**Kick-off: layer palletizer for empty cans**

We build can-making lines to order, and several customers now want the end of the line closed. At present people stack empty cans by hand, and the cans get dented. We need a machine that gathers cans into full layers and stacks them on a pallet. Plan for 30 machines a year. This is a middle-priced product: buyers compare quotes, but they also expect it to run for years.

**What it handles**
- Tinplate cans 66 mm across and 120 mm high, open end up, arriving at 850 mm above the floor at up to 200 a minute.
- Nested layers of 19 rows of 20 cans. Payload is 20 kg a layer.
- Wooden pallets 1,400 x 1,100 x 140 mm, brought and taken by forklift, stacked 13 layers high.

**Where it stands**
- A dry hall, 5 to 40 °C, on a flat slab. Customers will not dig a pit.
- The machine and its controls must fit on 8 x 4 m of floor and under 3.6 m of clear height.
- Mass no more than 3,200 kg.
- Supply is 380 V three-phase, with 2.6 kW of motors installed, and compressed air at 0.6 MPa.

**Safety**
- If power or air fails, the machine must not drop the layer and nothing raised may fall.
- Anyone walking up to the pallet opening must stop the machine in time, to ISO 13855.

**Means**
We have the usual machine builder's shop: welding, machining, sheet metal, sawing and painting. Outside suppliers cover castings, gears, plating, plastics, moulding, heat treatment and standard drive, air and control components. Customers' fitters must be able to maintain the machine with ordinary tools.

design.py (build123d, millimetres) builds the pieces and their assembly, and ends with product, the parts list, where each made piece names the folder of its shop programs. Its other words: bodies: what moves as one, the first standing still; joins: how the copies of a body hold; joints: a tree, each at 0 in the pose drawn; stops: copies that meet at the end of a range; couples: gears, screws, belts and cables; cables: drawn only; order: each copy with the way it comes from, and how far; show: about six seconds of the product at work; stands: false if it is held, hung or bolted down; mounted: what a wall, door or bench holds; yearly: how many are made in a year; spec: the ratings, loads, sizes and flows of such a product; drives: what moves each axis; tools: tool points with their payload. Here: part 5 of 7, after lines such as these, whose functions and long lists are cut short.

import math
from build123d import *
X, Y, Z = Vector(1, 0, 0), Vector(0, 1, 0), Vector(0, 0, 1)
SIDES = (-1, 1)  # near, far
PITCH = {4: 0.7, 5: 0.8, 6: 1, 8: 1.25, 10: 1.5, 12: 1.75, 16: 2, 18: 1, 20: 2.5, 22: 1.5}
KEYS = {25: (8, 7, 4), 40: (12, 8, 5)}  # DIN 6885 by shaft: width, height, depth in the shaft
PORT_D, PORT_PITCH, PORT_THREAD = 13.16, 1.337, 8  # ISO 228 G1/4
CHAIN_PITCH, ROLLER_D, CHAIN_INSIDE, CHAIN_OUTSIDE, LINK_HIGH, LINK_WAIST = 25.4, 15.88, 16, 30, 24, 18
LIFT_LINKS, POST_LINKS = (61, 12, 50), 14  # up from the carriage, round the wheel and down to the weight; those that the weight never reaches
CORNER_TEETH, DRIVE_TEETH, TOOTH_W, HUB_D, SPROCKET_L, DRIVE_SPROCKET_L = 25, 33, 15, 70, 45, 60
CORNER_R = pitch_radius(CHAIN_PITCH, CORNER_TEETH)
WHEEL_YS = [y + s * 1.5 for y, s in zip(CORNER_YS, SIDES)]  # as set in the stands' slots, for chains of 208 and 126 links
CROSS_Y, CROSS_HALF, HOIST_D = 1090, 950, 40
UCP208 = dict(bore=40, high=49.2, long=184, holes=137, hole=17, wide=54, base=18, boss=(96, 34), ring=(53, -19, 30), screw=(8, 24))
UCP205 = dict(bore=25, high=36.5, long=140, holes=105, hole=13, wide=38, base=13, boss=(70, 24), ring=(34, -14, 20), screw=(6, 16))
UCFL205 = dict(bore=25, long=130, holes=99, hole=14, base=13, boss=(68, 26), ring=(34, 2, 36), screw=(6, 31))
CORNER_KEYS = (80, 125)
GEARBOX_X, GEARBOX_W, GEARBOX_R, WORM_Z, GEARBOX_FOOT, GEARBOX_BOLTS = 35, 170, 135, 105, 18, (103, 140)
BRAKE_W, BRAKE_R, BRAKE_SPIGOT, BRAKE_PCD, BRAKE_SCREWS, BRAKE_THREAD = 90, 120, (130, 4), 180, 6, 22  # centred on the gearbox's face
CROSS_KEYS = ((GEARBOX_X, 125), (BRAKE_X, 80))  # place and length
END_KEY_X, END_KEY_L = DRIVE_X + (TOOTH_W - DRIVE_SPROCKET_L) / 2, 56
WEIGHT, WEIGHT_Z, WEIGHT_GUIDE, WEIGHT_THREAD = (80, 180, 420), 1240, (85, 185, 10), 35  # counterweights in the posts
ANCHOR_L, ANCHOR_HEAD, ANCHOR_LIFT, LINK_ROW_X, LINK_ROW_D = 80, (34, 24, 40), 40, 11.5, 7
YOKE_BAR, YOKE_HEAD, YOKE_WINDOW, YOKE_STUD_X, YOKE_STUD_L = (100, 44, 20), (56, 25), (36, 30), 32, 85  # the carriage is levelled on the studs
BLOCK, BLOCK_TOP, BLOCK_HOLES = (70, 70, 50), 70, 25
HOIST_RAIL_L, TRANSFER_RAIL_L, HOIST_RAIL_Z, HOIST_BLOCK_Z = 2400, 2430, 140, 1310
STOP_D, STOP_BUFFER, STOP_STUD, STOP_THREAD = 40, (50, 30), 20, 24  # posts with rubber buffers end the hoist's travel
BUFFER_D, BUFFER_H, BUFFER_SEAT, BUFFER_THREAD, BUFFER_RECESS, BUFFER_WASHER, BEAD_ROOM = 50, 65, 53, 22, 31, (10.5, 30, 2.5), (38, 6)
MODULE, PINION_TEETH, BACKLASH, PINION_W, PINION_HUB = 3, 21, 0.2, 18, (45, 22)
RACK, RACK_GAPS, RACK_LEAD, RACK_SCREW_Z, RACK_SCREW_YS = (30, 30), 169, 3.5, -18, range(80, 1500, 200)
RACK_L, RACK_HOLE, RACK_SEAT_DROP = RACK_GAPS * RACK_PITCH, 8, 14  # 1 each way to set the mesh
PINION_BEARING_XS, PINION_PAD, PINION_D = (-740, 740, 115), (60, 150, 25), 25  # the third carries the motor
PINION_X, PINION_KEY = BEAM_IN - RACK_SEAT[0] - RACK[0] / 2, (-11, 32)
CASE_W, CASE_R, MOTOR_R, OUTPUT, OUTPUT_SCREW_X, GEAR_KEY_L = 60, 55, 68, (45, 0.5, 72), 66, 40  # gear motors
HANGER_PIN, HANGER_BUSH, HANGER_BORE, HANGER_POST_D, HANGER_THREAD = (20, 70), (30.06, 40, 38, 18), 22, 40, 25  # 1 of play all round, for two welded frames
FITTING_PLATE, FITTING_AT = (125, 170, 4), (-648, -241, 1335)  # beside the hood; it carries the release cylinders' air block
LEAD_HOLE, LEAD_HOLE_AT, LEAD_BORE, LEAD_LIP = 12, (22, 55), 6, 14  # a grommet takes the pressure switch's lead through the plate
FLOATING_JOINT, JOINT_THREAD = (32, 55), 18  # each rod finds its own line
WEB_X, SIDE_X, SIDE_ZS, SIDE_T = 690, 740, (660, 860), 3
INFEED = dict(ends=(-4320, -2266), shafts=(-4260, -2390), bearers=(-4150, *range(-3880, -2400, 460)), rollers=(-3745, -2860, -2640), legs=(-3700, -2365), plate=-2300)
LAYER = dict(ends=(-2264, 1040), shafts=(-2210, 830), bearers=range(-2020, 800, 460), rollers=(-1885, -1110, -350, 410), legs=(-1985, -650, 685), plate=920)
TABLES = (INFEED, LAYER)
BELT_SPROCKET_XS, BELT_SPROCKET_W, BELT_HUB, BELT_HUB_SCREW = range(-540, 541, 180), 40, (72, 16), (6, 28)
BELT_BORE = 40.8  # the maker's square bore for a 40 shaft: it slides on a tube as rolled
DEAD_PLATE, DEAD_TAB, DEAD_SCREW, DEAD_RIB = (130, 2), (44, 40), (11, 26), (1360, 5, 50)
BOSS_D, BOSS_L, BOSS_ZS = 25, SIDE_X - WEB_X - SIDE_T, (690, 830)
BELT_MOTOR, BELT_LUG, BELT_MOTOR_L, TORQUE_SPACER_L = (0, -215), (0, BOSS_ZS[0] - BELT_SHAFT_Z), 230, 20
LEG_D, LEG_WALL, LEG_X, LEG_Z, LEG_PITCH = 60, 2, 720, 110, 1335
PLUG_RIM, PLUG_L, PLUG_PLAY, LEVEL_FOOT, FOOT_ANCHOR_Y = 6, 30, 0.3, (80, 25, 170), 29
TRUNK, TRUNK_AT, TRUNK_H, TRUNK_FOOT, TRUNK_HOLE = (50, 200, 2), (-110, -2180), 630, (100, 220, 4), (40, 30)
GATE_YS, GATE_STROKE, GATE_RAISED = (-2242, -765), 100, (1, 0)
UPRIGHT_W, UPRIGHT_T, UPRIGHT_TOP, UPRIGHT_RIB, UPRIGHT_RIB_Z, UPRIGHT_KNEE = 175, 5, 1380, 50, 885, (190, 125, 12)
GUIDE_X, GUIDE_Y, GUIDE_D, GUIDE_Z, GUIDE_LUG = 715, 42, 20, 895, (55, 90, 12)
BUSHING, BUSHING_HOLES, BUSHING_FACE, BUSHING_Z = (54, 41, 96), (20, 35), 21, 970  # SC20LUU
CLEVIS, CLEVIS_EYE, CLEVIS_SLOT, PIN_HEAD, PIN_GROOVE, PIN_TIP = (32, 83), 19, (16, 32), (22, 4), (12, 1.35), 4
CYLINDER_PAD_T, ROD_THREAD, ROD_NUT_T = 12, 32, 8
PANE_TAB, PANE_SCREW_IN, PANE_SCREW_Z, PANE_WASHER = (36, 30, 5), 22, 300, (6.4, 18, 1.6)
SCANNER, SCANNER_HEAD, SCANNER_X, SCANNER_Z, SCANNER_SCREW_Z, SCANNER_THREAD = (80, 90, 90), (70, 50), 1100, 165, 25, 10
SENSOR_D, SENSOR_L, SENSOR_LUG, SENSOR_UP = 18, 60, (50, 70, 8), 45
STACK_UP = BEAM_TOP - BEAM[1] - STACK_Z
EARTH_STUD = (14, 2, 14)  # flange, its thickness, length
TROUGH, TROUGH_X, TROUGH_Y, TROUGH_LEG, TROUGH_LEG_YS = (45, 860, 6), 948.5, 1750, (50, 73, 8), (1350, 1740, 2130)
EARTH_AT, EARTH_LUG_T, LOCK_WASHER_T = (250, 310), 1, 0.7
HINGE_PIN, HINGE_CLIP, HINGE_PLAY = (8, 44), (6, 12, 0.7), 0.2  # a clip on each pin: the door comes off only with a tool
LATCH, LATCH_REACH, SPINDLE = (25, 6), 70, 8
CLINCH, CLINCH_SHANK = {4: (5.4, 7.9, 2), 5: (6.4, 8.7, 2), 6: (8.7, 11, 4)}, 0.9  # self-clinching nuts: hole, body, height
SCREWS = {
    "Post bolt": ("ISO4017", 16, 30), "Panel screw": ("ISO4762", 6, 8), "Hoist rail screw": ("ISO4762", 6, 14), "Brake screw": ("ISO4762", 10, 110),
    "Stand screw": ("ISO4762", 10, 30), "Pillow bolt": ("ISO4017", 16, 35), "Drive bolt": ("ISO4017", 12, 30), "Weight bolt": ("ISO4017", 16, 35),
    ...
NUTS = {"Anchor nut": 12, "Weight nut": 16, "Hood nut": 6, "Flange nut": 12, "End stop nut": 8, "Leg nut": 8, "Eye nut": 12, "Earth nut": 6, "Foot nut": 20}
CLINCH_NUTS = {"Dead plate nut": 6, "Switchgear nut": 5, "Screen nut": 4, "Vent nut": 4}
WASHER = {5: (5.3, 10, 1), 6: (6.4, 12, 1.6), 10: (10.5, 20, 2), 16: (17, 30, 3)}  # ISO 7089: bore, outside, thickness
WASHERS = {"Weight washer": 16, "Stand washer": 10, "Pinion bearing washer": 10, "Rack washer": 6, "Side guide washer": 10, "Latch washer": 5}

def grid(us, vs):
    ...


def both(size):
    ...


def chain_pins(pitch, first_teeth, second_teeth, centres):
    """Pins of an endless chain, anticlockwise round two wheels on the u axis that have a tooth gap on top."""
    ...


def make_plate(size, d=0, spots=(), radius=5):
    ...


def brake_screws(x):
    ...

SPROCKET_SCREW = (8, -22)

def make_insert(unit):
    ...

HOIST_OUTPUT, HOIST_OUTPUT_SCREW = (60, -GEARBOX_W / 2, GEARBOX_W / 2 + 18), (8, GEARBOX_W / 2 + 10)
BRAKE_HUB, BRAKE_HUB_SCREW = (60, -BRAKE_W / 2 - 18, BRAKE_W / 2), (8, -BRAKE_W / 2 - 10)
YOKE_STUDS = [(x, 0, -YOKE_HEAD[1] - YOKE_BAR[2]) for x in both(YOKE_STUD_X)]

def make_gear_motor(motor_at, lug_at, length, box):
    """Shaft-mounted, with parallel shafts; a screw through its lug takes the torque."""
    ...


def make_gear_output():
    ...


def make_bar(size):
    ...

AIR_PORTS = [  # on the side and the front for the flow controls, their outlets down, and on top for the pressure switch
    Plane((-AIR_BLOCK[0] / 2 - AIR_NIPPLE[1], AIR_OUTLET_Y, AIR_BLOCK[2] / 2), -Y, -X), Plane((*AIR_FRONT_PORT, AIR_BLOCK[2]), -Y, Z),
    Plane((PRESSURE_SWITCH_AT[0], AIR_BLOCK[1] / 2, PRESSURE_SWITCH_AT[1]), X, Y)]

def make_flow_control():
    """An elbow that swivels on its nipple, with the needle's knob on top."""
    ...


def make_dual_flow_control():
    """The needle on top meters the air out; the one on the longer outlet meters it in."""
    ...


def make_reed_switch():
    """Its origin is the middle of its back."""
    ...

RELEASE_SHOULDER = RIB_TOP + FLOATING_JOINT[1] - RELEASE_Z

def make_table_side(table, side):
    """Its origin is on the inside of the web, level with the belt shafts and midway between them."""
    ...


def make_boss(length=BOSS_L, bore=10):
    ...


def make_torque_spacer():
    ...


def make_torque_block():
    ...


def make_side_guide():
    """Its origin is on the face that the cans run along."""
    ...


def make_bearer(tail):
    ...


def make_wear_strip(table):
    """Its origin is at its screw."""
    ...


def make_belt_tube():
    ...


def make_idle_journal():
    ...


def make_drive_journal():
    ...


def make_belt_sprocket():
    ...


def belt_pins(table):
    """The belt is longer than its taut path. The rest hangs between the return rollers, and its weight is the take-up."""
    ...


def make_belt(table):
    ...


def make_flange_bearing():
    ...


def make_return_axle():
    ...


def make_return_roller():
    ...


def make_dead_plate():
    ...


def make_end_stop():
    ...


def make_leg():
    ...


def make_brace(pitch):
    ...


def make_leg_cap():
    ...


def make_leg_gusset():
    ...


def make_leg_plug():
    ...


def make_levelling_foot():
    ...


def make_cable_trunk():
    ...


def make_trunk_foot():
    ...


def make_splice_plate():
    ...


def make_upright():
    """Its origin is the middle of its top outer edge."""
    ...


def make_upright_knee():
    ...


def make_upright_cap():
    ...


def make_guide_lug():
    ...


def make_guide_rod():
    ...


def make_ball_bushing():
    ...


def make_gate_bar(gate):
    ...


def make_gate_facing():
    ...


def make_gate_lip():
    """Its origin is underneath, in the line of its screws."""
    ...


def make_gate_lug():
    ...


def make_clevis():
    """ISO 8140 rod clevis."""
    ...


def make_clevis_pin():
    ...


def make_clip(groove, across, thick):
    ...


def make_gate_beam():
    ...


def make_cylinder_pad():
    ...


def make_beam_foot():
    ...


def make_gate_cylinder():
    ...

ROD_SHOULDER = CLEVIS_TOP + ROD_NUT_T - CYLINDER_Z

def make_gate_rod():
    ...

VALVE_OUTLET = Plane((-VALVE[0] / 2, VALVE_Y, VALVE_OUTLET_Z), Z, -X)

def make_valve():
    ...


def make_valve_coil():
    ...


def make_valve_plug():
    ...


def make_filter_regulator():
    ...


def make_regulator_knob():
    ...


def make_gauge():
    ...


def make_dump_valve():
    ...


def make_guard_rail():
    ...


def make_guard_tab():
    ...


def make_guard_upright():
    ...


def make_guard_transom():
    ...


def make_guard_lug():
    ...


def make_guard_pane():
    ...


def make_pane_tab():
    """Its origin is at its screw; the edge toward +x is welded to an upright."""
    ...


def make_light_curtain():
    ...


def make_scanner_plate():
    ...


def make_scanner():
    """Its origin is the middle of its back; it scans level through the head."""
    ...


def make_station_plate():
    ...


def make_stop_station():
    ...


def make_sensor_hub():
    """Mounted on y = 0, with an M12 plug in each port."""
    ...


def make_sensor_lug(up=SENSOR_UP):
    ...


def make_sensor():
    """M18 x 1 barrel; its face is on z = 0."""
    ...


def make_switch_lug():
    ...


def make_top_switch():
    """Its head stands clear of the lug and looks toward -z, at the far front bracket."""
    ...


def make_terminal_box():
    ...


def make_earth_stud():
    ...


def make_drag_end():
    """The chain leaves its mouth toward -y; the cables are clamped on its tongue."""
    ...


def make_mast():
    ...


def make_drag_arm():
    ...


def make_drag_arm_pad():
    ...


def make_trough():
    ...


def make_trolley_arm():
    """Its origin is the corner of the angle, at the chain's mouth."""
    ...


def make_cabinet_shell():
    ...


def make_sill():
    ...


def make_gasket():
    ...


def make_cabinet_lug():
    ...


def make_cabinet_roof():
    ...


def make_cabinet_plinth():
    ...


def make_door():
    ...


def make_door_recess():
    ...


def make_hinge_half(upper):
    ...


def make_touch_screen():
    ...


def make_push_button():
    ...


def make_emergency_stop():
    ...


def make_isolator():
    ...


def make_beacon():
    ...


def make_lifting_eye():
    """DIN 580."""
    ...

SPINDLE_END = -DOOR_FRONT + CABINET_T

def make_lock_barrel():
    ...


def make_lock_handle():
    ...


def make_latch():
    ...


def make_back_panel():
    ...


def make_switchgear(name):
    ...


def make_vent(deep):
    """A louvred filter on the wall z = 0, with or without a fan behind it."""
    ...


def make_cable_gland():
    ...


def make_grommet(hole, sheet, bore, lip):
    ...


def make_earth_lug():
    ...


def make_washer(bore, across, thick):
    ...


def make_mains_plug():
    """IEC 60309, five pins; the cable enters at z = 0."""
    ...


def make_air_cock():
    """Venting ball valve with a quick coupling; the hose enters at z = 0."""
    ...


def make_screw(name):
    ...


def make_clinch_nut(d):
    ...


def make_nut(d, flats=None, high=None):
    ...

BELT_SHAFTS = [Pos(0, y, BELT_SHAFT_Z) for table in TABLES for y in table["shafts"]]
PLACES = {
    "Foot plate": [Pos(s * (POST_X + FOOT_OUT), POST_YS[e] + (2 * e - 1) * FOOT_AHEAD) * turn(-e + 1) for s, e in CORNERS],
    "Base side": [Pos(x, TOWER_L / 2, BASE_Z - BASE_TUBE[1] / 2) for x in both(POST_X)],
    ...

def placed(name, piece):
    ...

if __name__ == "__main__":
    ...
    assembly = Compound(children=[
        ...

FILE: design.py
        *placed("Near infeed side", make_table_side(INFEED, -1)),  # Near infeed side
        *placed("Far infeed side", make_table_side(INFEED, 1)),  # Far infeed side
        *placed("Near layer side", make_table_side(LAYER, -1)),  # Near layer side
        *placed("Far layer side", make_table_side(LAYER, 1)),  # Far layer side
        *placed("Side boss", make_boss()),  # Side boss
        *placed("Tail bearer", make_bearer(True)),  # Tail bearer
        *placed("Bearer", make_bearer(False)),  # Bearer
        *placed("Infeed wear strip", make_wear_strip(INFEED)),  # Infeed wear strip
        *placed("Layer wear strip", make_wear_strip(LAYER)),  # Layer wear strip
        *placed("Return axle", make_return_axle()),  # Return axle
        *placed("Return roller", make_return_roller()),  # Return roller
        *placed("Belt tube", make_belt_tube()),  # Belt tube
        *placed("Idle journal", make_idle_journal()),  # Idle journal
        *placed("Drive journal", make_drive_journal()),  # Drive journal
        *placed("Belt sprocket", make_belt_sprocket()),  # Belt sprocket
        *placed("Flange bearing", make_flange_bearing()),  # Flange bearing
        *placed("Flange insert", make_insert(UCFL205)),  # Flange insert
        *placed("Infeed belt", make_belt(INFEED)),  # Infeed belt
        *placed("Layer belt", make_belt(LAYER)),  # Layer belt
        *placed("Belt motor", make_gear_motor(BELT_MOTOR, BELT_LUG, BELT_MOTOR_L, Y)),  # Belt motor
        *placed("Belt output", make_gear_output()),  # Belt output
        *placed("Torque spacer", make_torque_spacer()),  # Torque spacer
        *placed("Torque block", make_torque_block()),  # Torque block
        *placed("Side guide", make_side_guide()),  # Side guide
        *placed("Dead plate", make_dead_plate()),  # Dead plate
        *placed("Dead plate rib", make_bar(DEAD_RIB)),  # Dead plate rib
        *placed("End stop", make_end_stop()),  # End stop
        *placed("Leg", make_leg()),  # Leg
        *placed("Leg cap", make_leg_cap()),  # Leg cap
        *placed("Leg gusset", make_leg_gusset()),  # Leg gusset
        *placed("Leg plug", make_leg_plug()),  # Leg plug
        *placed("Levelling foot", make_levelling_foot()),  # Levelling foot
        *placed("Long brace", make_brace(LEG_PITCH)),  # Long brace
        *placed("Cross brace", make_brace(2 * LEG_X)),  # Cross brace
        *placed("Cable trunk", make_cable_trunk()),  # Cable trunk
        *placed("Trunk foot", make_trunk_foot()),  # Trunk foot
        *placed("Grommet", make_grommet(TRUNK_HOLE[0], TRUNK[2], TRUNK_HOLE[0] - 8, TRUNK_HOLE[0] + 4)),  # Grommet
        *placed("Lead grommet", make_grommet(LEAD_HOLE, FITTING_PLATE[2], LEAD_BORE, LEAD_LIP)),  # Lead grommet
        *placed("Splice plate", make_splice_plate()),  # Splice plate
        *placed("Upright", make_upright()),  # Upright
        *placed("Upright knee", make_upright_knee()),  # Upright knee
        *placed("Upright cap", make_upright_cap()),  # Upright cap
        *placed("Guide lug", make_guide_lug()),  # Guide lug
        *placed("Guide rod", make_guide_rod()),  # Guide rod
        *placed("Ball bushing", make_ball_bushing()),  # Ball bushing
        *placed("Outer gate bar", make_gate_bar(0)),  # Outer gate bar
        *placed("Inner gate bar", make_gate_bar(1)),  # Inner gate bar
        *placed("Gate lip", make_gate_lip()),  # Gate lip
        *placed("Gate facing", make_gate_facing()),  # Gate facing
        *placed("Gate lug", make_gate_lug()),  # Gate lug
        *placed("Clevis", make_clevis()),  # Clevis
        *placed("Rod nut", make_nut(16, 24, ROD_NUT_T)),  # Rod nut
        *placed("Clevis pin", make_clevis_pin()),  # Clevis pin
        *placed("Pin clip", make_clip(PIN_GROOVE[0], 23, PIN_GROOVE[1] - 0.05)),  # Pin clip
        *placed("Gate beam", make_gate_beam()),  # Gate beam
        *placed("Beam foot", make_beam_foot()),  # Beam foot
        *placed("Cylinder pad", make_cylinder_pad()),  # Cylinder pad
        *placed("Gate cylinder", make_gate_cylinder()),  # Gate cylinder
        *placed("Gate rod", make_gate_rod()),  # Gate rod
        *placed("Valve", make_valve()),  # Valve
        *placed("Valve coil", make_valve_coil()),  # Valve coil
        *placed("Valve plug", make_valve_plug()),  # Valve plug
        *placed("Dual flow control", make_dual_flow_control()),  # Dual flow control
        *placed("Flow control", make_flow_control()),  # Flow control
        *placed("Filter regulator", make_filter_regulator()),  # Filter regulator
        *placed("Regulator knob", make_regulator_knob()),  # Regulator knob
        *placed("Gauge", make_gauge()),  # Gauge
        *placed("Dump valve", make_dump_valve()),  # Dump valve
        *placed("Sensor hub", make_sensor_hub()),  # Sensor hub
        *placed("Reed switch", make_reed_switch()),  # Reed switch
        *placed("Guard rail", make_guard_rail()),  # Guard rail
        *placed("Guard upright", make_guard_upright()),  # Guard upright
        *placed("Guard transom", make_guard_transom()),  # Guard transom
        *placed("Guard lug", make_guard_lug()),  # Guard lug
        *placed("Guard tab", make_guard_tab()),  # Guard tab
        *placed("Guard pane", make_guard_pane()),  # Guard pane
        *placed("Pane tab", make_pane_tab()),  # Pane tab
        *placed("Pane washer", make_washer(*PANE_WASHER)),  # Pane washer
        *placed("Light curtain", make_light_curtain()),  # Light curtain
        *placed("Scanner plate", make_scanner_plate()),  # Scanner plate
        *placed("Scanner", make_scanner()),  # Scanner
        *placed("Station plate", make_station_plate()),  # Station plate
        *placed("Stop station", make_stop_station()),  # Stop station
        *placed("Sensor lug", make_sensor_lug()),  # Sensor lug
        *placed("Stack lug", make_sensor_lug(STACK_UP)),  # Stack lug
        *placed("Proximity switch", make_sensor()),  # Proximity switch
        *placed("Photocell", make_sensor()),  # Photocell
        *placed("Sensor nut", make_nut(SENSOR_D, 24, 4)),  # Sensor nut
        *placed("Switch lug", make_switch_lug()),  # Switch lug
        *placed("Top switch", make_top_switch()),  # Top switch
        *placed("Terminal box", make_terminal_box()),  # Terminal box
        *placed("Mast", make_mast()),  # Mast
        *placed("Drag arm", make_drag_arm()),  # Drag arm
        *placed("Drag arm pad", make_drag_arm_pad()),  # Drag arm pad
        *placed("Trough", make_trough()),  # Trough
        *placed("Trough leg", make_plate(TROUGH_LEG)),  # Trough leg
        *placed("Trolley arm", make_trolley_arm()),  # Trolley arm
        *placed("Drag end", make_drag_end()),  # Drag end
        *placed("Cabinet plinth", make_cabinet_plinth()),  # Cabinet plinth
        *placed("Cabinet shell", make_cabinet_shell()),  # Cabinet shell
        *placed("Cabinet roof", make_cabinet_roof()),  # Cabinet roof
        *placed("Sill", make_sill()),  # Sill
        *placed("Door gasket", make_gasket()),  # Door gasket
        *placed("Cabinet lug", make_cabinet_lug()),  # Cabinet lug
        *placed("Back stud", make_boss()),  # Back stud
        *placed("Back panel", make_back_panel()),  # Back panel
        *placed("Door", make_door()),  # Door
        *placed("Door recess", make_door_recess()),  # Door recess
        *placed("Hinge pin", make_hinge_half(False)),  # Hinge pin
        *placed("Hinge socket", make_hinge_half(True)),  # Hinge socket
        *placed("Hinge clip", make_clip(*HINGE_CLIP)),  # Hinge clip
        *placed("Touch screen", make_touch_screen()),  # Touch screen
        *placed("Push button", make_push_button()),  # Push button
        *placed("Emergency stop", make_emergency_stop()),  # Emergency stop
        *placed("Lock barrel", make_lock_barrel()),  # Lock barrel
        *placed("Lock handle", make_lock_handle()),  # Lock handle

        *placed("Latch", make_latch()),  # Latch
        *placed("Isolator", make_isolator()),  # Isolator
        *placed("Beacon", make_beacon()),  # Beacon
        *placed("Panel nut", make_nut(22, 27, 6)),  # Panel nut
        *placed("Lifting eye", make_lifting_eye()),  # Lifting eye
        *placed("Cable gland", make_cable_gland()),  # Cable gland
        *placed("Gland nut", make_nut(20, 26, 6)),  # Gland nut
        *placed("Filter fan", make_vent(50)),  # Filter fan
        *placed("Outlet filter", make_vent(15)),  # Outlet filter
        *placed("Earth stud", make_earth_stud()),  # Earth stud
        *placed("Earth lug", make_earth_lug()),  # Earth lug
        *placed("Earth lock washer", make_washer(6.4, 11, LOCK_WASHER_T)),  # Earth lock washer
        *placed("Mains plug", make_mains_plug()),  # Mains plug
        *placed("Air cock", make_air_cock()),  # Air cock
        *placed("Breaker bank", make_switchgear("Breaker bank")),  # Breaker bank
        *placed("Power supply", make_switchgear("Power supply")),  # Power supply
        *placed("PLC", make_switchgear("PLC")),  # PLC
        *placed("Contactor", make_switchgear("Contactor")),  # Contactor
        *placed("Safety relay", make_switchgear("Safety relay")),  # Safety relay
        *placed("Hoist inverter", make_switchgear("Hoist inverter")),  # Hoist inverter
        *placed("Inverter", make_switchgear("Inverter")),  # Inverter
        *placed("Braking resistor", make_switchgear("Braking resistor")),  # Braking resistor
        *placed("Terminal strip", make_switchgear("Terminal strip")),  # Terminal strip
        *placed("Post bolt", make_screw("Post bolt")),  # Post bolt
        *placed("Panel screw", make_screw("Panel screw")),  # Panel screw
        *placed("Hoist rail screw", make_screw("Hoist rail screw")),  # Hoist rail screw
        *placed("Brake screw", make_screw("Brake screw")),  # Brake screw
        *placed("Stand screw", make_screw("Stand screw")),  # Stand screw
        *placed("Pillow bolt", make_screw("Pillow bolt")),  # Pillow bolt
        *placed("Drive bolt", make_screw("Drive bolt")),  # Drive bolt
        *placed("Weight bolt", make_screw("Weight bolt")),  # Weight bolt
        *placed("Sprocket set screw", make_screw("Sprocket set screw")),  # Sprocket set screw
        *placed("Cross set screw", make_screw("Cross set screw")),  # Cross set screw
        *placed("Trolley set screw", make_screw("Trolley set screw")),  # Trolley set screw
        *placed("Bearing set screw", make_screw("Bearing set screw")),  # Bearing set screw
        *placed("Belt set screw", make_screw("Belt set screw")),  # Belt set screw
        *placed("Output set screw", make_screw("Output set screw")),  # Output set screw
        *placed("Bracket screw", make_screw("Bracket screw")),  # Bracket screw
        *placed("Hoist block screw", make_screw("Hoist block screw")),  # Hoist block screw
        *placed("Transfer rail screw", make_screw("Transfer rail screw")),  # Transfer rail screw
        *placed("Buffer screw", make_screw("Buffer screw")),  # Buffer screw
        *placed("Rack screw", make_screw("Rack screw")),  # Rack screw
        *placed("Trolley block screw", make_screw("Trolley block screw")),  # Trolley block screw
        *placed("Pinion bearing bolt", make_screw("Pinion bearing bolt")),  # Pinion bearing bolt
        *placed("Trolley torque screw", make_screw("Trolley torque screw")),  # Trolley torque screw
        *placed("Release screw", make_screw("Release screw")),  # Release screw
        *placed("Pan screw", make_screw("Pan screw")),  # Pan screw
        *placed("Stay screw", make_screw("Stay screw")),  # Stay screw
        *placed("Hood screw", make_screw("Hood screw")),  # Hood screw
        *placed("Cover screw", make_screw("Cover screw")),  # Cover screw
        *placed("Drag end screw", make_screw("Drag end screw")),  # Drag end screw
        *placed("Drag arm screw", make_screw("Drag arm screw")),  # Drag arm screw
        *placed("Bearer bolt", make_screw("Bearer bolt")),  # Bearer bolt
        *placed("Strip screw", make_screw("Strip screw")),  # Strip screw
        *placed("Roller bolt", make_screw("Roller bolt")),  # Roller bolt
        *placed("Flange bolt", make_screw("Flange bolt")),  # Flange bolt
        *placed("Dead plate screw", make_screw("Dead plate screw")),  # Dead plate screw
        *placed("End stop bolt", make_screw("End stop bolt")),  # End stop bolt
        *placed("Belt torque screw", make_screw("Belt torque screw")),  # Belt torque screw
        *placed("Leg bolt", make_screw("Leg bolt")),  # Leg bolt
        *placed("Splice screw", make_screw("Splice screw")),  # Splice screw
        *placed("Upright screw", make_screw("Upright screw")),  # Upright screw
        *placed("Guide screw", make_screw("Guide screw")),  # Guide screw
        *placed("Bushing screw", make_screw("Bushing screw")),  # Bushing screw
        *placed("Side guide screw", make_screw("Side guide screw")),  # Side guide screw
        *placed("Knee screw", make_screw("Knee screw")),  # Knee screw
        *placed("Guide lug screw", make_screw("Guide lug screw")),  # Guide lug screw
        *placed("Facing screw", make_screw("Facing screw")),  # Facing screw
        *placed("Lip screw", make_screw("Lip screw")),  # Lip screw
        *placed("Lug screw", make_screw("Lug screw")),  # Lug screw
        *placed("Beam screw", make_screw("Beam screw")),  # Beam screw
        *placed("Cylinder screw", make_screw("Cylinder screw")),  # Cylinder screw
        *placed("Valve screw", make_screw("Valve screw")),  # Valve screw
        *placed("Guard screw", make_screw("Guard screw")),  # Guard screw
        *placed("Curtain screw", make_screw("Curtain screw")),  # Curtain screw
        *placed("Box screw", make_screw("Box screw")),  # Box screw
        *placed("Scanner screw", make_screw("Scanner screw")),  # Scanner screw
        *placed("Station screw", make_screw("Station screw")),  # Station screw
        *placed("Back panel screw", make_screw("Back panel screw")),  # Back panel screw
        *placed("Switchgear screw", make_screw("Switchgear screw")),  # Switchgear screw
        *placed("Screen screw", make_screw("Screen screw")),  # Screen screw
        *placed("Latch screw", make_screw("Latch screw")),  # Latch screw
        *placed("Vent screw", make_screw("Vent screw")),  # Vent screw
        *placed("Earth screw", make_screw("Earth screw")),  # Earth screw
        *placed("Pane screw", make_screw("Pane screw")),  # Pane screw
        *placed("Valve bolt", make_screw("Valve bolt")),  # Valve bolt
        *placed("Air block screw", make_screw("Air block screw")),  # Air block screw
        *placed("Top switch screw", make_screw("Top switch screw")),  # Top switch screw
        *placed("Anchor nut", make_nut(NUTS["Anchor nut"])),  # Anchor nut
        *placed("Weight nut", make_nut(NUTS["Weight nut"])),  # Weight nut
        *placed("Hood nut", make_nut(NUTS["Hood nut"])),  # Hood nut
        *placed("Flange nut", make_nut(NUTS["Flange nut"])),  # Flange nut
        *placed("End stop nut", make_nut(NUTS["End stop nut"])),  # End stop nut
        *placed("Leg nut", make_nut(NUTS["Leg nut"])),  # Leg nut
        *placed("Eye nut", make_nut(NUTS["Eye nut"])),  # Eye nut
        *placed("Earth nut", make_nut(NUTS["Earth nut"])),  # Earth nut
        *placed("Foot nut", make_nut(NUTS["Foot nut"])),  # Foot nut
        *placed("Weight washer", make_washer(*WASHER[WASHERS["Weight washer"]])),  # Weight washer
        *placed("Stand washer", make_washer(*WASHER[WASHERS["Stand washer"]])),  # Stand washer
        *placed("Pinion bearing washer", make_washer(*WASHER[WASHERS["Pinion bearing washer"]])),  # Pinion bearing washer
        *placed("Rack washer", make_washer(*WASHER[WASHERS["Rack washer"]])),  # Rack washer
        *placed("Side guide washer", make_washer(*WASHER[WASHERS["Side guide washer"]])),  # Side guide washer
        *placed("Latch washer", make_washer(*WASHER[WASHERS["Latch washer"]])),  # Latch washer
        *placed("Dead plate nut", make_clinch_nut(CLINCH_NUTS["Dead plate nut"])),  # Dead plate nut
        *placed("Switchgear nut", make_clinch_nut(CLINCH_NUTS["Switchgear nut"])),  # Switchgear nut
        *placed("Screen nut", make_clinch_nut(CLINCH_NUTS["Screen nut"])),  # Screen nut
        *placed("Vent nut", make_clinch_nut(CLINCH_NUTS["Vent nut"])),  # Vent nut
    ])

# Names of copies
def every(*names):
    return [f"{name}-{k + 1}" for name in names for k in range(len(PLACES[name]))]


def some(name, *numbers):
    return [f"{name}-{n}" for n in numbers]


def share(k, shares, *names):
    """The k-th of equal shares of each piece's copies."""
    return [copy for name in names for size in [len(PLACES[name]) // shares] for copy in every(name)[k * size:(k + 1) * size]]


def place_of(copy):
    name, number = copy.rsplit("-", 1)
    return PLACES[name][int(number) - 1]


def where(copies, test):
    return [copy for copy in copies if test(place_of(copy).position)]


def of_table(table, *names):
    return where(every(*names), lambda at: table["ends"][0] < at.Y < table["ends"][1])


def of_side(side, copies):
    return where(copies, lambda at: at.X * side > 0)


def xyz(point):
    return [round(v, 4) + 0 for v in Vector(point)]


def way_of(at, way):
    return (at * Pos(way)).position - at.position


# Materials and finishes
S235, C45, STAINLESS, DC01 = "mild steel S235", "steel C45", "stainless steel 304", "steel DC01"
GREY, CREAM, ORANGE, BLACK, BEIGE = "#a9a89b paint", "#dcdac4 paint", "#e08a1e paint", "black paint", "#d2cfbb paint"
SATIN, ZINC, BLACKENED, DARK = "stainless steel", "zinc steel", "blackened steel", "#2c2e30 paint"


def made(material, finish, *names):
    return {name: {"folder": name.lower().replace(" ", "_"), "material": material, "finish": finish} for name in names}


def bought(what, material, finish, grams, **more):
    return {"bought": what, "material": material, "finish": finish, "grams": grams, **more}


def threads(male, d, spots, way, length, pitch=None):
    return [{"male": male, "d": d, "pitch": pitch or PITCH[d], "from": xyz(spot), "to": xyz(Vector(spot) + way * length)} for spot in spots]


def hub_thread(bore, across, screw):
    return threads(False, screw[0], [(screw[1], across / 2, 0)], -Y, (across - bore) / 2)


def bearing_unit(what, unit, housing, insert, grams):
    return {housing: bought(what, "cast iron", DARK, grams[0]),
            insert: bought(what, "bearing steel 100Cr6", "steel", grams[1], threads=hub_thread(unit["bore"], unit["ring"][0], unit["screw"]))}


def key_piece(d, length):
    wide, high, _ = KEYS[d]
    return bought(f"parallel key DIN 6885 A {wide}x{high}x{length}", C45, "steel", round(wide * high * length * 0.0076))


def sprocket_piece(teeth, grams):
    return bought(f"sprocket 16A, {teeth} teeth, induction hardened, bore 40 H7 with keyway", C45, BLACKENED, grams, threads=hub_thread(HOIST_D, HUB_D, SPROCKET_SCREW))


def panel_piece(what, finish, grams):
    return bought(what, "PC", finish, grams, threads=threads(True, 22, [(0, 0, 0)], -Z, 16))


def sensor_piece(what):
    return bought(f"{what} M18, PNP, 24 V 0.5 W", "brass C360", "nickel", 90, threads=threads(True, SENSOR_D, [(0, 0, 0)], -Z, SENSOR_L))


def clinch_piece(d, in_stainless):
    _, across, high = CLINCH[d]
    kind = (f"hardened self-clinching nut M{d} for stainless sheet", "stainless steel 420", SATIN) if in_stainless else (f"self-clinching nut M{d}", S235, ZINC)
    return bought(*kind, round(0.006 * (across**2 - d**2) * high, 1), threads=threads(False, d, [(0, 0, -CLINCH_SHANK)], Z, high + CLINCH_SHANK))


def chain_piece(links):
    return bought(f"roller chain ISO 606 16A, {links} links", C45, BLACKENED, 66 * links)


def port_threads(*ports):
    return [thread for port in ports for thread in threads(False, PORT_D, [port.origin], -port.z_dir, PORT_THREAD + 3, PORT_PITCH)]


HOIST_GUIDE, TRANSFER_GUIDE = (f"supported round rail SBR30 x {length} with SBR30UU ball blocks" for length in (HOIST_RAIL_L, TRANSFER_RAIL_L))
BLOCK_THREADS = threads(False, 8, [(x, y, BLOCK_TOP) for x, y in grid(both(BLOCK_HOLES), both(BLOCK_HOLES))], -Z, 18)
HOIST_DRIVE = "helical-worm gear motor 380 V 1.5 kW 112:1, 800 N m, with brake and absolute encoder"
TRANSFER_DRIVE = "shaft-mounted gear motor 380 V 0.37 kW 15:1, 35 N m, with brake, absolute encoder and rubber-bushed torque lug"
BELT_DRIVE = "shaft-mounted gear motor 380 V 0.37 kW 42:1, 100 N m, with rubber-bushed torque lug"
SAFETY_BRAKE, CORNER_BEARING = "flanged spring-applied safety brake 24 V 60 W, 800 N m", "sealed self-aligning ball bearing 2207-2RS"
GATE_ACTUATOR, RELEASE_ACTUATOR = "air cylinder 50 x 100, cushioned, with long rod, front flange and spring-applied rod lock, 1000 N, opened by air or by hand", "compact air cylinder 50 x 50, single-acting, with push-in tee"
RETURN_ROLLER, SWING_HANDLE = "conveyor roller 50 with ball bearings, axle tapped M8", "cabinet handle lock"
OUTPUT_THREAD = hub_thread(PINION_D, OUTPUT[0], (6, OUTPUT_SCREW_X))
AIR_VALVE, AIR_REGULATOR = "3/2 solenoid air valve G1/4 with plug, silencers and a tee at its supply, 24 V 3 W", "air filter regulator G1/4 with bracket and gauge"
NIPPLE_THREAD = threads(True, PORT_D, [(0, 0, 0)], -Z, PORT_THREAD, PORT_PITCH)

PIECES = {
    **made(S235, GREY, "Foot plate", "Base side", "Cross tube", "Drive beam", "Post pad", "Deck", "Pallet guide", "Pallet flare", "Near post", "Far post", "Hand cover", "Post flange", "Top side", "Top end", "Ledge", "Corner plate",
           "Drive plate", "Pedestal", "Pedestal pad", "Near beam", "Far beam", "Rail seat", "Rack seat", "Carriage tie", "Beam diaphragm", "Bracket pad", "Bracket", "Bracket top", "Buffer post", "Sensor lug",
           "Head side", "Head cross tube", "Pan hanger", "Release pad", "Hanger post", "Magnet tray", "Tray rib", "Counterweight", "End stop",
           "Mast", "Drag arm", "Drag arm pad", "Trough", "Trough leg", "Lower stop post", "Upper stop post", "Scanner plate", "Stack lug", "Switch lug"),
    **made(S235, CREAM, "Trolley side", "Trolley beam", "Rear beam", "Riser", "Pinion pad", "Torque plate", "Flag", "Hanger lug", "Trolley arm", "Gate beam", "Beam foot", "Cylinder pad"),
    **made(S235, ORANGE, "Guard rail", "Guard upright", "Guard transom", "Guard lug", "Guard tab", "Pane tab", "Station plate"),
    **made(S235, BLACK, "Bearing stand", "Cable trunk", "Trunk foot"),
    **made(S235, ZINC, "Gate lug", "Latch"),
    **made(C45, BLACKENED, "Front shaft", "Rear shaft", "Pinion", "Clevis pin"),
    **made(C45, "steel", "Cross shaft", "Pinion shaft"),
    **made(STAINLESS, "polished stainless steel", "Roof panel"),
    **made(STAINLESS, SATIN, "Face pan", "Hood", "Near infeed side", "Far infeed side", "Near layer side", "Far layer side", "Side boss", "Belt tube", "Idle journal", "Drive journal",
           "Torque spacer", "Dead plate", "Leg", "Leg cap", "Leg gusset", "Leg plug", "Long brace", "Cross brace", "Splice plate", "Upright", "Upright knee", "Upright cap", "Guide lug",
           "Pillow shim", "Bracket shim", "Block shim", "Fitting plate", "Pan rib", "Pan stay", "Torque block", "Dead plate rib"),
    **made(DC01, BEIGE, "Cabinet plinth", "Cabinet shell", "Cabinet roof", "Sill", "Door", "Door recess"),
    **made(S235, BEIGE, "Back stud", "Cabinet lug"),
    **made("galvanised steel DX51D", ZINC, "Back panel"),
    **made("aluminium 6061-T6", "aluminium", "Tail bearer", "Bearer"),
    **made("aluminium 6061-T6", CREAM, "Outer gate bar", "Inner gate bar"),
    **made("HDPE", "white plastic", "Infeed wear strip", "Layer wear strip"),
    **made("HDPE", "black plastic", "Gate lip"),
    **made("HDPE", "#dcdac4 plastic", "Gate facing"),
    **made("acetal (POM)", "black plastic", "Side guide"),
    **made("acetal (POM)", "white plastic", "Weight guide"),
    **made("acrylic", "#1c1e20 plastic", "Hood pane"),
    **made("PC", "clear", "Guard pane"),
    **made("phosphor bronze", "bronze", "Hanger bush"),
    **{name: {"bought": f"{standard} M{d}x{length}"} for name, (standard, d, length) in SCREWS.items()},
    **{name: {"bought": f"ISO4032 M{d}"} for name, d in NUTS.items()},
    **{name: {"bought": f"ISO7089 M{d}"} for name, d in WASHERS.items()},
    **{name: clinch_piece(d, name == "Dead plate nut") for name, d in CLINCH_NUTS.items()},
    "Buffer": bought(f"polyurethane buffer {BUFFER_D} x {BUFFER_H}, bored {BOSS_D}", "TPU", "white plastic", 110),
    "Buffer washer": bought("wide washer ISO 7093 M10", S235, ZINC, 12),
    "Hoist buffer": bought("rubber buffer 50 x 30 with stud M10", "rubber EPDM", "black rubber", 110, threads=threads(True, 10, [(0, 0, 0)], -Z, STOP_STUD)),
    "Bracket washer": bought("thick washer DIN 6340 M10", C45, BLACKENED, 16),
    "Block washer": bought("wide washer ISO 7093 M8", S235, ZINC, 6),
    "Pane washer": bought("wide washer ISO 7093 M6", S235, ZINC, 2.8),
    "Rod nut": bought("thin nut ISO 4035 M16 x 1.5", S235, ZINC, 18, threads=threads(False, 16, [(0, 0, 0)], Z, ROD_NUT_T, 1.5)),
    "Pallet": bought("wooden pallet 1400 x 1100", "pine", "pine", 24000, prop=True),
    "Hoist rail": bought(HOIST_GUIDE, "hardened shaft steel", "steel", 18000),
    "Hoist block": bought(HOIST_GUIDE, "aluminium 6063-T6", "aluminium", 630, threads=BLOCK_THREADS),
    "Transfer rail": bought(TRANSFER_GUIDE, "hardened shaft steel", "steel", 18200),
    "Trolley block": bought(TRANSFER_GUIDE, "aluminium 6063-T6", "aluminium", 630, threads=BLOCK_THREADS),
    "Bearing outer ring": bought(CORNER_BEARING, "bearing steel 100Cr6", "steel", 240),
    "Bearing inner ring": bought(CORNER_BEARING, "bearing steel 100Cr6", "steel", 170),
    "Front key": key_piece(HOIST_D, CORNER_KEYS[0]),
    "Rear key": key_piece(HOIST_D, CORNER_KEYS[1]),
    "Gearbox key": key_piece(HOIST_D, CROSS_KEYS[0][1]),
    "Brake key": key_piece(HOIST_D, CROSS_KEYS[1][1]),
    "End key": key_piece(HOIST_D, END_KEY_L),
    "Pinion key": key_piece(PINION_D, PINION_KEY[1]),
    "Motor key": key_piece(PINION_D, GEAR_KEY_L),
    **{name: sprocket_piece(CORNER_TEETH, 4100) for name in ("Lift sprocket", "Timing sprocket", "Driven sprocket")},
    "Drive sprocket": sprocket_piece(DRIVE_TEETH, 7200),
    "Timing chain": chain_piece(len(chain_pins(CHAIN_PITCH, CORNER_TEETH, CORNER_TEETH, WHEEL_YS[1] - WHEEL_YS[0]))),
    "Drive chain": chain_piece(len(chain_pins(CHAIN_PITCH, DRIVE_TEETH, CORNER_TEETH, WHEEL_YS[1] - CROSS_Y))),
    "Lift chain": chain_piece(sum(LIFT_LINKS)),
    "Weight anchor": bought("chain anchor bolt 16A, M16", C45, BLACKENED, 330, threads=threads(True, 16, [(0, 0, 0)], -Z, ANCHOR_L)),
    "Carriage anchor": bought("chain anchor block 16A with connecting pin and two studs M12", C45, BLACKENED, 1100, threads=threads(True, 12, YOKE_STUDS, -Z, YOKE_STUD_L)),
    "Rack": bought(f"gear rack module {MODULE}, {RACK[0]} x {RACK[1]}, with fixing holes, {RACK_L:.0f} long", C45, "steel", 9900),
    **bearing_unit("pillow block bearing UCP208", UCP208, "Pillow block", "Pillow insert", (1540, 360)),
    **bearing_unit("pillow block bearing UCP205", UCP205, "Pinion bearing", "Pinion insert", (680, 120)),
    **bearing_unit("flange bearing UCFL205", UCFL205, "Flange bearing", "Flange insert", (480, 120)),
    "Hoist gearbox": bought(HOIST_DRIVE, "cast iron", "#7d8a7a paint", 38000, threads=threads(False, 10, brake_screws(-GEARBOX_W / 2), X, BRAKE_THREAD)),
    "Hoist motor": bought(HOIST_DRIVE, "aluminium A380", DARK, 24000),
    "Hoist output": bought(HOIST_DRIVE, C45, "steel", 2300, threads=hub_thread(HOIST_D, HOIST_OUTPUT[0], HOIST_OUTPUT_SCREW)),
    "Safety brake": bought(SAFETY_BRAKE, "cast iron", DARK, 28000),
    "Brake hub": bought(SAFETY_BRAKE, C45, "steel", 1300, threads=hub_thread(HOIST_D, BRAKE_HUB[0], BRAKE_HUB_SCREW)),
    "Transfer motor": bought(TRANSFER_DRIVE, "aluminium A380", DARK, 15000),
    "Transfer output": bought(TRANSFER_DRIVE, C45, "steel", 600, threads=OUTPUT_THREAD),
    "Belt motor": bought(BELT_DRIVE, "aluminium A380", DARK, 14000),
    "Belt output": bought(BELT_DRIVE, C45, "steel", 600, threads=OUTPUT_THREAD),
    "Hanger pin": bought("shoulder screw ISO 7379 20 x 70, M16", "alloy steel 42CrMo4", BLACKENED, 280, threads=threads(True, 16, [(0, 0, -HANGER_PIN[1])], -Z, 22)),
    "Release cylinder": bought(RELEASE_ACTUATOR, "aluminium 6063-T6", "aluminium", 620),
    "Release rod": bought(RELEASE_ACTUATOR, C45, "chrome", 280, threads=threads(True, 12, [(0, 0, RELEASE_SHOULDER)], -Z, JOINT_THREAD)),
    "Floating joint": bought("floating joint M12 for a piston rod", C45, ZINC, 220,
                             threads=threads(True, 12, [(0, 0, 0)], -Z, JOINT_THREAD) + threads(False, 12, [(0, 0, FLOATING_JOINT[1])], -Z, JOINT_THREAD + 3)),
    "Magnet row": bought("eleven ferrite block magnets 100 x 40 x 12", "ferrite", "#303032 paint", 2590),
    "Return axle": bought(RETURN_ROLLER, S235, ZINC, 1650, threads=[t for s in SIDES for t in threads(False, 8, [(s * WEB_X, 0, 0)], X * -s, 20)]),
    "Return roller": bought(RETURN_ROLLER, "PVC", "grey plastic", 900),
    "Belt sprocket": bought("modular belt sprocket, pitch 25.4, 14 teeth, square bore 40", "PA6", "white plastic", 350, threads=hub_thread(BELT_BORE, BELT_HUB[0], BELT_HUB_SCREW)),
    "Infeed belt": bought(f"modular belt (mat-top chain), pitch 25.4, 1350 wide, {len(belt_pins(INFEED))} links", "PP", "#8a7470 plastic", 28000),
    "Layer belt": bought(f"modular belt (mat-top chain), pitch 25.4, 1350 wide, {len(belt_pins(LAYER))} links", "PP", "#8a7470 plastic", 44000),
    "Levelling foot": bought("bolt-down levelling foot 80, M20 x 170", STAINLESS, SATIN, 750, threads=threads(True, 20, [(0, 0, LEVEL_FOOT[2])], -Z, 130)),
    "Guide rod": bought("linear shaft 20 h6 x 485, ends tapped M8", "hardened shaft steel", "chrome", 1180,
                        threads=threads(False, 8, [(0, 0, 0)], Z, 20) + threads(False, 8, [(0, 0, UPRIGHT_TOP - GUIDE_Z)], -Z, 20)),
    "Ball bushing": bought("linear ball bearing block SC20LUU", "aluminium 6063-T6", "aluminium", 570,
                           threads=threads(False, 6, [(x, -BUSHING_FACE, z) for x, z in grid(*map(both, BUSHING_HOLES))], Y, 12)),
    "Clevis": bought("rod clevis ISO 8140 M16", C45, ZINC, 340, threads=threads(False, 16, [(0, 0, CLEVIS[1] - CLEVIS_EYE)], -Z, 32, 1.5)),
    "Pin clip": {"bought": f"DIN6799 {PIN_GROOVE[0]}"},
    "Gate cylinder": bought(GATE_ACTUATOR, "aluminium 6063-T6", "aluminium", 2300),
    "Gate rod": bought(GATE_ACTUATOR, C45, "chrome", 1140, threads=threads(True, 16, [(0, 0, ROD_SHOULDER)], -Z, ROD_THREAD, 1.5)),
    "Valve": bought(AIR_VALVE, "aluminium A380", "#d4d4d0 paint", 280, threads=port_threads(VALVE_OUTLET)),
    "Valve coil": bought(AIR_VALVE, "PA6", "black plastic", 90),
    "Valve plug": bought(AIR_VALVE, "PC", "#8c2430 plastic", 20),
    "Flow control": bought("one-way flow control elbow G1/4 for an 8 hose", "PBT-GF30", "black plastic", 35, threads=NIPPLE_THREAD),
    "Dual flow control": bought("dual flow control elbow G1/4 for an 8 hose, meter-in and meter-out", "PBT-GF30", "black plastic", 55, threads=NIPPLE_THREAD),
    "Air block": bought("air distribution block, four ports G1/4, with push-in inlet and one extension nipple", "aluminium 6061-T6", "#e2e3e6 paint", 470, threads=port_threads(*AIR_PORTS)),
    "Pressure switch": bought("pressure switch G1/4, 0.1 to 1 MPa, 24 V", "PBT-GF30", "#6c6e70 plastic", 90, threads=NIPPLE_THREAD),
    "Filter regulator": bought(AIR_REGULATOR, "aluminium A380", "aluminium", 270),
    "Regulator knob": bought(AIR_REGULATOR, "acetal (POM)", "black plastic", 45),
    "Gauge": bought(AIR_REGULATOR, "ABS", "white plastic", 40),
    "Dump valve": bought("safety dump valve G1/4, normally closed, with soft start, pressure switch and silencer, 24 V 3 W", "aluminium A380", "aluminium", 420),
    "Sensor hub": bought("passive sensor hub IP67, six M12 ports with plugs, 24 V", "PA6", "dark grey plastic", 220),
    "Reed switch": bought("reed switch for a cylinder's groove, with its clamp, 24 V", "PA6", "black plastic", 1.5),
    "Air cock": bought("lockable venting ball valve G1/4 with quick coupling", "brass CW617N", "nickel", 220),
    "Light curtain": bought("safety light curtain type 4, 1800 high, 24 V 5 W", "aluminium 6063-T6", "#d8b020 paint", 1900),
    "Scanner": bought("safety laser scanner type 3, 275 degrees, field 3 m, 24 V 4 W", "aluminium A380", "#d8b020 paint", 700,
                      threads=threads(False, 6, [(0, 0, z) for z in both(SCANNER_SCREW_Z)], Y, SCANNER_THREAD)),
    "Stop station": bought("control station with emergency stop (two break contacts) and reset button, 24 V", "PC", "yellow plastic", 350),
    "Proximity switch": sensor_piece("inductive safety proximity switch, range 8,"),
    "Top switch": bought("inductive proximity switch 40 x 40, range 20, PNP, 24 V 0.5 W", "PBT-GF30", "#22385c plastic", 230),
    "Photocell": sensor_piece("diffuse photocell with background suppression,"),
    "Drag end": bought("end bracket of a drag chain 35 x 32, with strain relief", "PA6", "black plastic", 25),
    "Door gasket": bought("self-adhesive foam strip 10 x 4.5", "foam", "black rubber", 30),
    "Earth stud": bought("flanged weld stud M6 x 12", S235, "copper", 5, threads=threads(True, 6, [(0, 0, EARTH_STUD[2])], -Z, EARTH_STUD[2] - EARTH_STUD[1])),
    "Sensor nut": bought("sensor lock nut M18 x 1", "brass C360", "nickel", 8, threads=threads(False, SENSOR_D, [(0, 0, 0)], Z, 4)),
    "Terminal box": bought("terminal box IP65 with sixteen cable glands, the spare ones plugged", "ABS", "light grey plastic", 600),
    "Breaker bank": bought("circuit breakers and fuses 380 V 16 A", "PC", "light grey plastic", 1400),
    "Power supply": bought("power supply 24 V 10 A", "aluminium 5052-H32", "aluminium", 1000),
    "PLC": bought("programmable controller 24 V, 32 inputs, 16 outputs", "PC", "dark grey plastic", 600),
    "Contactor": bought("contactor 380 V 18 A, coil 24 V", "PC", "light grey plastic", 500),
    "Safety relay": bought("configurable safety relay 24 V, 20 inputs, 4 outputs, with speed monitor", "PC", "yellow plastic", 600),
    "Hoist inverter": bought("frequency inverter 380 V 2.2 kW 5.5 A, with heat sink and fan", "PC", "dark grey plastic", 1900),
    "Inverter": bought("frequency inverter 380 V 0.75 kW 2.3 A", "PC", "dark grey plastic", 1100),
    "Braking resistor": bought("braking resistor 200 ohm 300 W with thermal cut-out", "aluminium 6063-T6", "aluminium", 700),
    "Terminal strip": bought("terminal blocks on a rail, with earth terminals", "PA6", "light grey plastic", 1500),
    "Hinge pin": bought("weld-on hinge pin 14 x 40, grooved for a clip", S235, BEIGE, 70),
    "Hinge socket": bought("weld-on hinge socket 14 x 40", S235, BEIGE, 50),
    "Hinge clip": {"bought": f"DIN6799 {HINGE_CLIP[0]}"},
    "Touch screen": bought("touch screen 10 inch, 24 V 10 W", "ABS", "#16181c plastic", 1000),
    "Push button": panel_piece("push button 22 mm, 24 V", "dark grey plastic", 50),
    "Emergency stop": panel_piece("emergency stop button 22 mm, two break contacts", "red plastic", 110),
    "Isolator": panel_piece("mains isolator switch 380 V 25 A, lockable", "dark grey plastic", 180),
    "Beacon": panel_piece("LED beacon 24 V 3 W", "red plastic", 250),
    "Panel nut": bought("panel nut M22 x 1.5", "PA6", "black plastic", 3, threads=threads(False, 22, [(0, 0, 0)], Z, 6)),
    "Lock barrel": bought(SWING_HANDLE, "zinc", "black paint", 300, threads=threads(True, 22, [(0, 0, 0)], -Z, 16)),
    "Lock handle": bought(SWING_HANDLE, "zinc", "black paint", 250, threads=threads(False, 5, [(0, 0, -SPINDLE_END - LATCH[1])], Z, 12)),
    "Lifting eye": bought("lifting eye bolt DIN 580 M12", C45, ZINC, 170, threads=threads(True, 12, [(0, 0, 0)], -Z, 20)),
    "Cable gland": bought("cable gland M20 x 1.5, clamping 6 to 12", "PA6", "black plastic", 10, threads=threads(True, 20, [(0, 0, 0)], -Z, 10, 1.5)),
    "Gland nut": bought("gland nut M20 x 1.5", "PA6", "black plastic", 2, threads=threads(False, 20, [(0, 0, 0)], Z, 6, 1.5)),
    "Grommet": bought("grommet for a hole of 40", "rubber EPDM", "black rubber", 8),
    "Lead grommet": bought("grommet for a hole of 12", "rubber EPDM", "black rubber", 1),
    "Filter fan": bought("filter fan 24 V 5 W, 55 m3/h", "ABS", "light grey plastic", 500),
    "Outlet filter": bought("louvred outlet filter", "ABS", "light grey plastic", 160),
    "Earth lug": bought("ring terminal M6 for 10 mm2", "copper", "tin", 4),
    "Earth lock washer": bought("serrated lock washer DIN 6798 M6", "spring steel", ZINC, 0.3),
    "Mains plug": bought("mains plug IEC 60309 380 V 16 A, five pins", "PA6", "red plastic", 200),
}
PIECES["Counterweight"]["threads"] = threads(False, 16, [(0, 0, 0)], Z, WEIGHT_THREAD) + threads(False, 16, [(0, 0, WEIGHT[2])], -Z, WEIGHT_THREAD)
PIECES["Sensor lug"]["threads"] = PIECES["Stack lug"]["threads"] = threads(False, SENSOR_D, [(0, 0, -SENSOR_LUG[2] / 2)], Z, SENSOR_LUG[2])


# What moves as one
SENSOR_COPIES, LUG_COPIES = every("Proximity switch", "Photocell"), every("Sensor lug", "Stack lug")


def sensors(*numbers):
    return [copy for n in numbers for copy in (LUG_COPIES[n - 1], SENSOR_COPIES[n - 1], f"Sensor nut-{n}")]


def earth(n):
    """The n-th stud with its lug, lock washer and nut."""
    return [f"Earth stud-{n}", *[f"Earth {part}-{n + 1}" for part in ("lug", "lock washer", "nut")]]


def drag_end(n):
    return share(n - 1, 4, "Drag end", "Drag end screw")


def corner_sprockets(k):
    """Each with its set screw, the innermost first."""
    wheels = [(f"Driven sprocket-{k // 2 + 1}", 9 + k // 2)] * (k % 2) + [(f"Timing sprocket-{k + 1}", 5 + k), (f"Lift sprocket-{k + 1}", 1 + k)]
    return [(wheel, f"Sprocket set screw-{n}") for wheel, n in wheels]


def corner_shaft(k):
    return [f"{('Front', 'Rear')[k % 2]} {part}-{k // 2 + 1}" for part in ("shaft", "key")]


def journals(k):
    return where(every("Idle journal", "Drive journal"), lambda at: abs(at.Y - BELT_SHAFTS[k].position.Y) < 1)


def belt_output(k):
    return [f"Belt output-{k + 1}", f"Output set screw-{k + 1}", f"Motor key-{k + 2}"]


CORNER_NAMES = [f"{side} {end}" for side, end in grid(("near", "far"), ("front", "rear"))]
SHAFT_NAMES = [f"{table} {end}" for table, end in grid(("infeed", "layer"), ("tail", "belt"))]
GATE_NAMES, GATE_BARS = ("outer gate", "inner gate"), every("Outer gate bar", "Inner gate bar")
WEIGHT_PARTS = ("Counterweight", "Weight guide", "Weight washer", "Weight bolt", "Weight nut", "Weight anchor")
VALVE_PARTS = ("Valve", "Valve coil", "Valve plug")
GATE_PARTS = ("Ball bushing", "Bushing screw", "Gate lip", "Lip screw", "Gate lug", "Lug screw", "Clevis", "Rod nut", "Clevis pin", "Pin clip", "Gate rod")
BODIES = {
    "frame": every("Base side"),
    "carriage": every("Near beam", "Far beam", "Carriage tie", "Beam diaphragm", "Bracket pad", "Bracket", "Bracket top", "Bracket screw", "Hoist block", "Hoist block screw", "Carriage anchor", "Anchor nut",
                      "Transfer rail", "Transfer rail screw", "Buffer post", "Buffer", "Buffer washer", "Buffer screw", "Rack", "Rack washer", "Rack screw", "Rail seat", "Rack seat",
                      "Bracket shim", "Bracket washer", "Block shim", "Block washer", "Upper stop post", "Drag arm", "Drag arm pad", "Drag arm screw", "Trough", "Trough leg")
    + some("Hoist buffer", 5, 6) + drag_end(2) + drag_end(3) + earth(5) + sensors(3, 4, 11) + share(1, 2, "Terminal box", "Box screw"),
    "trolley": every("Trolley side", "Trolley beam", "Rear beam", "Riser", "Pinion pad", "Torque plate", "Hanger lug", "Hanger bush", "Trolley block", "Trolley block screw",
                     "Pinion bearing", "Pinion bearing washer", "Pinion bearing bolt", "Transfer motor", "Trolley torque screw", "Trolley arm", "Flag") + drag_end(4) + sensors(5)
    + share(2, 3, *VALVE_PARTS, "Valve bolt", "Sensor hub") + ["Dual flow control-3"] + share(4, 5, "Valve screw"),
    "pinion shaft": every("Pinion shaft", "Pinion", "Pinion key", "Pinion insert", "Transfer output", "Trolley set screw") + ["Motor key-1"],
    "head": every("Head side", "Head cross tube", "Pan hanger", "Release pad", "Hanger post", "Hanger pin", "Face pan", "Pan screw", "Hood", "Hood pane", "Hood screw", "Hood nut", "Release cylinder", "Release screw",
                  "Pan rib", "Pan stay", "Stay screw", "Fitting plate", "Lead grommet", "Air block", "Air block screw", "Pressure switch", "Flow control") + share(2, 3, "Reed switch"),
    "magnets": every("Magnet tray", "Tray rib", "Magnet row", "Release rod", "Floating joint"),
    "cross shaft": every("Cross shaft", "Gearbox key", "Brake key", "End key", "Drive sprocket", "Pillow insert", "Hoist output", "Brake hub", "Cross set screw") + some("Sprocket set screw", 11, 12),
    **{f"{name} wheel": corner_shaft(k) + [copy for pair in corner_sprockets(k) for copy in pair] + share(k, 4, "Bearing inner ring") for k, name in enumerate(CORNER_NAMES)},
    **{f"{name} weight": share(k, 4, *WEIGHT_PARTS) for k, name in enumerate(CORNER_NAMES)},
    **{name: share(k, 4, "Belt tube", "Belt sprocket", "Belt set screw", "Flange insert", "Bearing set screw") + journals(k) + belt_output(k // 2) * (k % 2) for k, name in enumerate(SHAFT_NAMES)},
    **{f"roller {k + 1}": [copy] for k, copy in enumerate(every("Return roller"))},
    **{name: [GATE_BARS[k]] + share(k, 2, *GATE_PARTS) + every("Gate facing", "Facing screw") * (k == 0) for k, name in enumerate(GATE_NAMES)},
    "door": every("Door", "Door recess", "Hinge socket", "Touch screen", "Screen screw", "Screen nut", "Push button", "Emergency stop", "Lock barrel") + some("Panel nut", 1, 2, 3, 4, 5) + earth(2),
    "handle": every("Lock handle", "Latch", "Latch washer", "Latch screw"),
}


# Joins
def joined(firsts, seconds, count=1, how="weld"):
    """Each of the first copies to the nearest of the second."""
    def by_distance(first):
        return sorted(seconds, key=lambda second: (place_of(second).position - place_of(first).position).length)
    return [[first, second, how] for first in firsts for second in by_distance(first)[:count]]


BASE_CROSS, DRIVE_BEAMS, POSTS = every("Cross tube"), every("Drive beam"), every("Near post", "Far post")
TABLE_SIDES = [every("Near infeed side", "Far infeed side"), every("Near layer side", "Far layer side")]
JOINS = [
    *joined(every("Foot plate") + share(0, 2, "Post pad"), every("Base side")),
    *joined(BASE_CROSS, every("Base side"), 2),
    *joined(BASE_CROSS[2:], ["Deck-1"]),
    *joined(every("Pallet guide", "Pallet flare", "Lower stop post") + ["Sensor lug-7"], ["Deck-1"]),
    *joined(["Mast-1", "Earth stud-3"], ["Base side-2"]),
    ["Pallet-1", "Deck-1", "rests"],
    *joined(every("Post flange", "Scanner plate", "Switch lug") + some("Sensor lug", 1, 2), POSTS),
    *joined(every("Top end") + DRIVE_BEAMS, every("Top side"), 2),
    *joined(share(1, 2, "Post pad") + every("Ledge", "Corner plate"), every("Top side")),
    *joined(every("Drive plate", "Pedestal"), DRIVE_BEAMS, 2),
    *joined(every("Pedestal pad") + ["Sensor lug-6"], every("Pedestal")),
    *joined(every("Bearing inner ring"), every("Front shaft", "Rear shaft"), how="press"),
    *joined(every("Bearing outer ring"), every("Bearing stand"), how="glue"),  # a slip fit with retaining compound: no force goes through the balls
    *joined(every("Carriage tie"), every("Near beam", "Far beam"), 2),
    *joined(every("Beam diaphragm", "Bracket pad", "Rail seat", "Rack seat", "Drag arm pad", "Trough leg", "Stack lug") + some("Sensor lug", 3, 4) + ["Earth stud-5"], every("Near beam", "Far beam")),
    *joined(every("Buffer post"), every("Rail seat")),
    *joined(every("Trough leg"), every("Trough")),
    *joined(every("Bracket top"), every("Bracket")),
    *joined(every("Upper stop post"), every("Bracket top")),
    *joined(every("Trolley beam"), every("Trolley side"), 2),
    *joined(some("Riser", 1, 2) + every("Flag"), every("Trolley side")),
    *joined(every("Riser", "Torque plate"), every("Rear beam")),
    *joined(every("Pinion pad"), every("Riser")),
    *joined(every("Hanger lug"), every("Trolley beam")),
    ["Sensor lug-5", "Hanger lug-4", "weld"],
    ["Trolley arm-1", "Trolley beam-2", "weld"],
    *joined(every("Hanger bush"), every("Hanger lug"), how="press"),
    *joined(every("Head cross tube"), every("Head side"), 2),
    *joined(every("Hanger post", "Pan hanger", "Release pad"), every("Head cross tube")),
    ["Hood pane-1", "Hood-1", "glue"],
    ["Fitting plate-1", "Hood-1", "weld"],
    *joined(every("Pan rib"), every("Face pan")),
    *joined(every("Pan stay"), every("Pan rib")),
    *joined(every("Reed switch"), every("Gate cylinder", "Release cylinder"), how="clamp"),
    *joined(every("Tray rib"), every("Magnet tray")),
    *joined(every("Magnet row"), every("Magnet tray"), how="glue"),
    *[join for table, sides in zip(TABLES, TABLE_SIDES) for join in joined(of_table(table, "Side boss"), sides) + joined(of_table(table, "Dead plate nut"), sides, how="press")],
    *joined(["Earth stud-4", "Torque block-1"], ["Far layer side-1"]),
    *joined(every("Dead plate rib"), every("Dead plate")),
    *joined(every("Idle journal", "Drive journal"), every("Belt tube")),
    *joined(every("Leg cap", "Leg gusset", "Leg plug"), every("Leg")),
    *joined(every("Leg gusset"), every("Leg cap")),
    *joined(every("Long brace", "Cross brace"), every("Leg"), 2),
    ["Cable trunk-1", "Trunk foot-1", "weld"],
    ["Sensor lug-8", "End stop-1", "weld"],
    *joined(every("Upright knee"), every("Upright cap")),
    *joined(every("Beam foot", "Cylinder pad") + some("Sensor lug", 9, 10), every("Gate beam")),
    *[join for s in SIDES for uprights in [of_side(s, every("Guard upright"))] for join in (
        *joined(uprights, of_side(s, every("Guard rail")), 2), *joined(of_side(s, every("Guard transom")), uprights, 2), *joined(of_side(s, every("Guard lug", "Guard tab", "Pane tab", "Station plate")), uprights))],
    *joined(every("Cabinet plinth", "Cabinet roof", "Sill", "Back stud", "Hinge pin") + ["Earth stud-1"], every("Cabinet shell")),
    *joined(share(0, 2, "Cabinet lug") + ["Sill-1"], every("Cabinet plinth")),
    *joined(share(1, 2, "Cabinet lug") + ["Sill-2"], every("Cabinet roof")),
    ["Door gasket-1", "Cabinet shell-1", "glue"],
    *joined(every("Door recess", "Hinge socket") + ["Earth stud-2"], every("Door")),
    *[join for nut, sheet in (("Switchgear", "Back panel"), ("Screen", "Door recess"), ("Vent", "Cabinet shell")) for join in joined(every(f"{nut} nut"), every(sheet), how="press")],
]


# Joints
def joint(name, kind, on, moves, at, axis, span_of=None, **more):
    return {"name": name, "type": kind, "on": on, "moves": moves, "at": xyz(at.position), "axis": xyz(axis), **({"range": list(span_of)} if span_of else {}), **more}


def gate_range(gate):
    return [GATE_STROKE * (end - GATE_RAISED[gate]) for end in (0, 1)]


def hoisted(z):
    """The angle of the cross shaft that lifts the carriage by z."""
    return round(-math.degrees(z / CORNER_R) * CORNER_TEETH / DRIVE_TEETH, 1)


DOOR_SWING = 215
OVERTRAVEL = 20  # between the controller's limits and the buffers
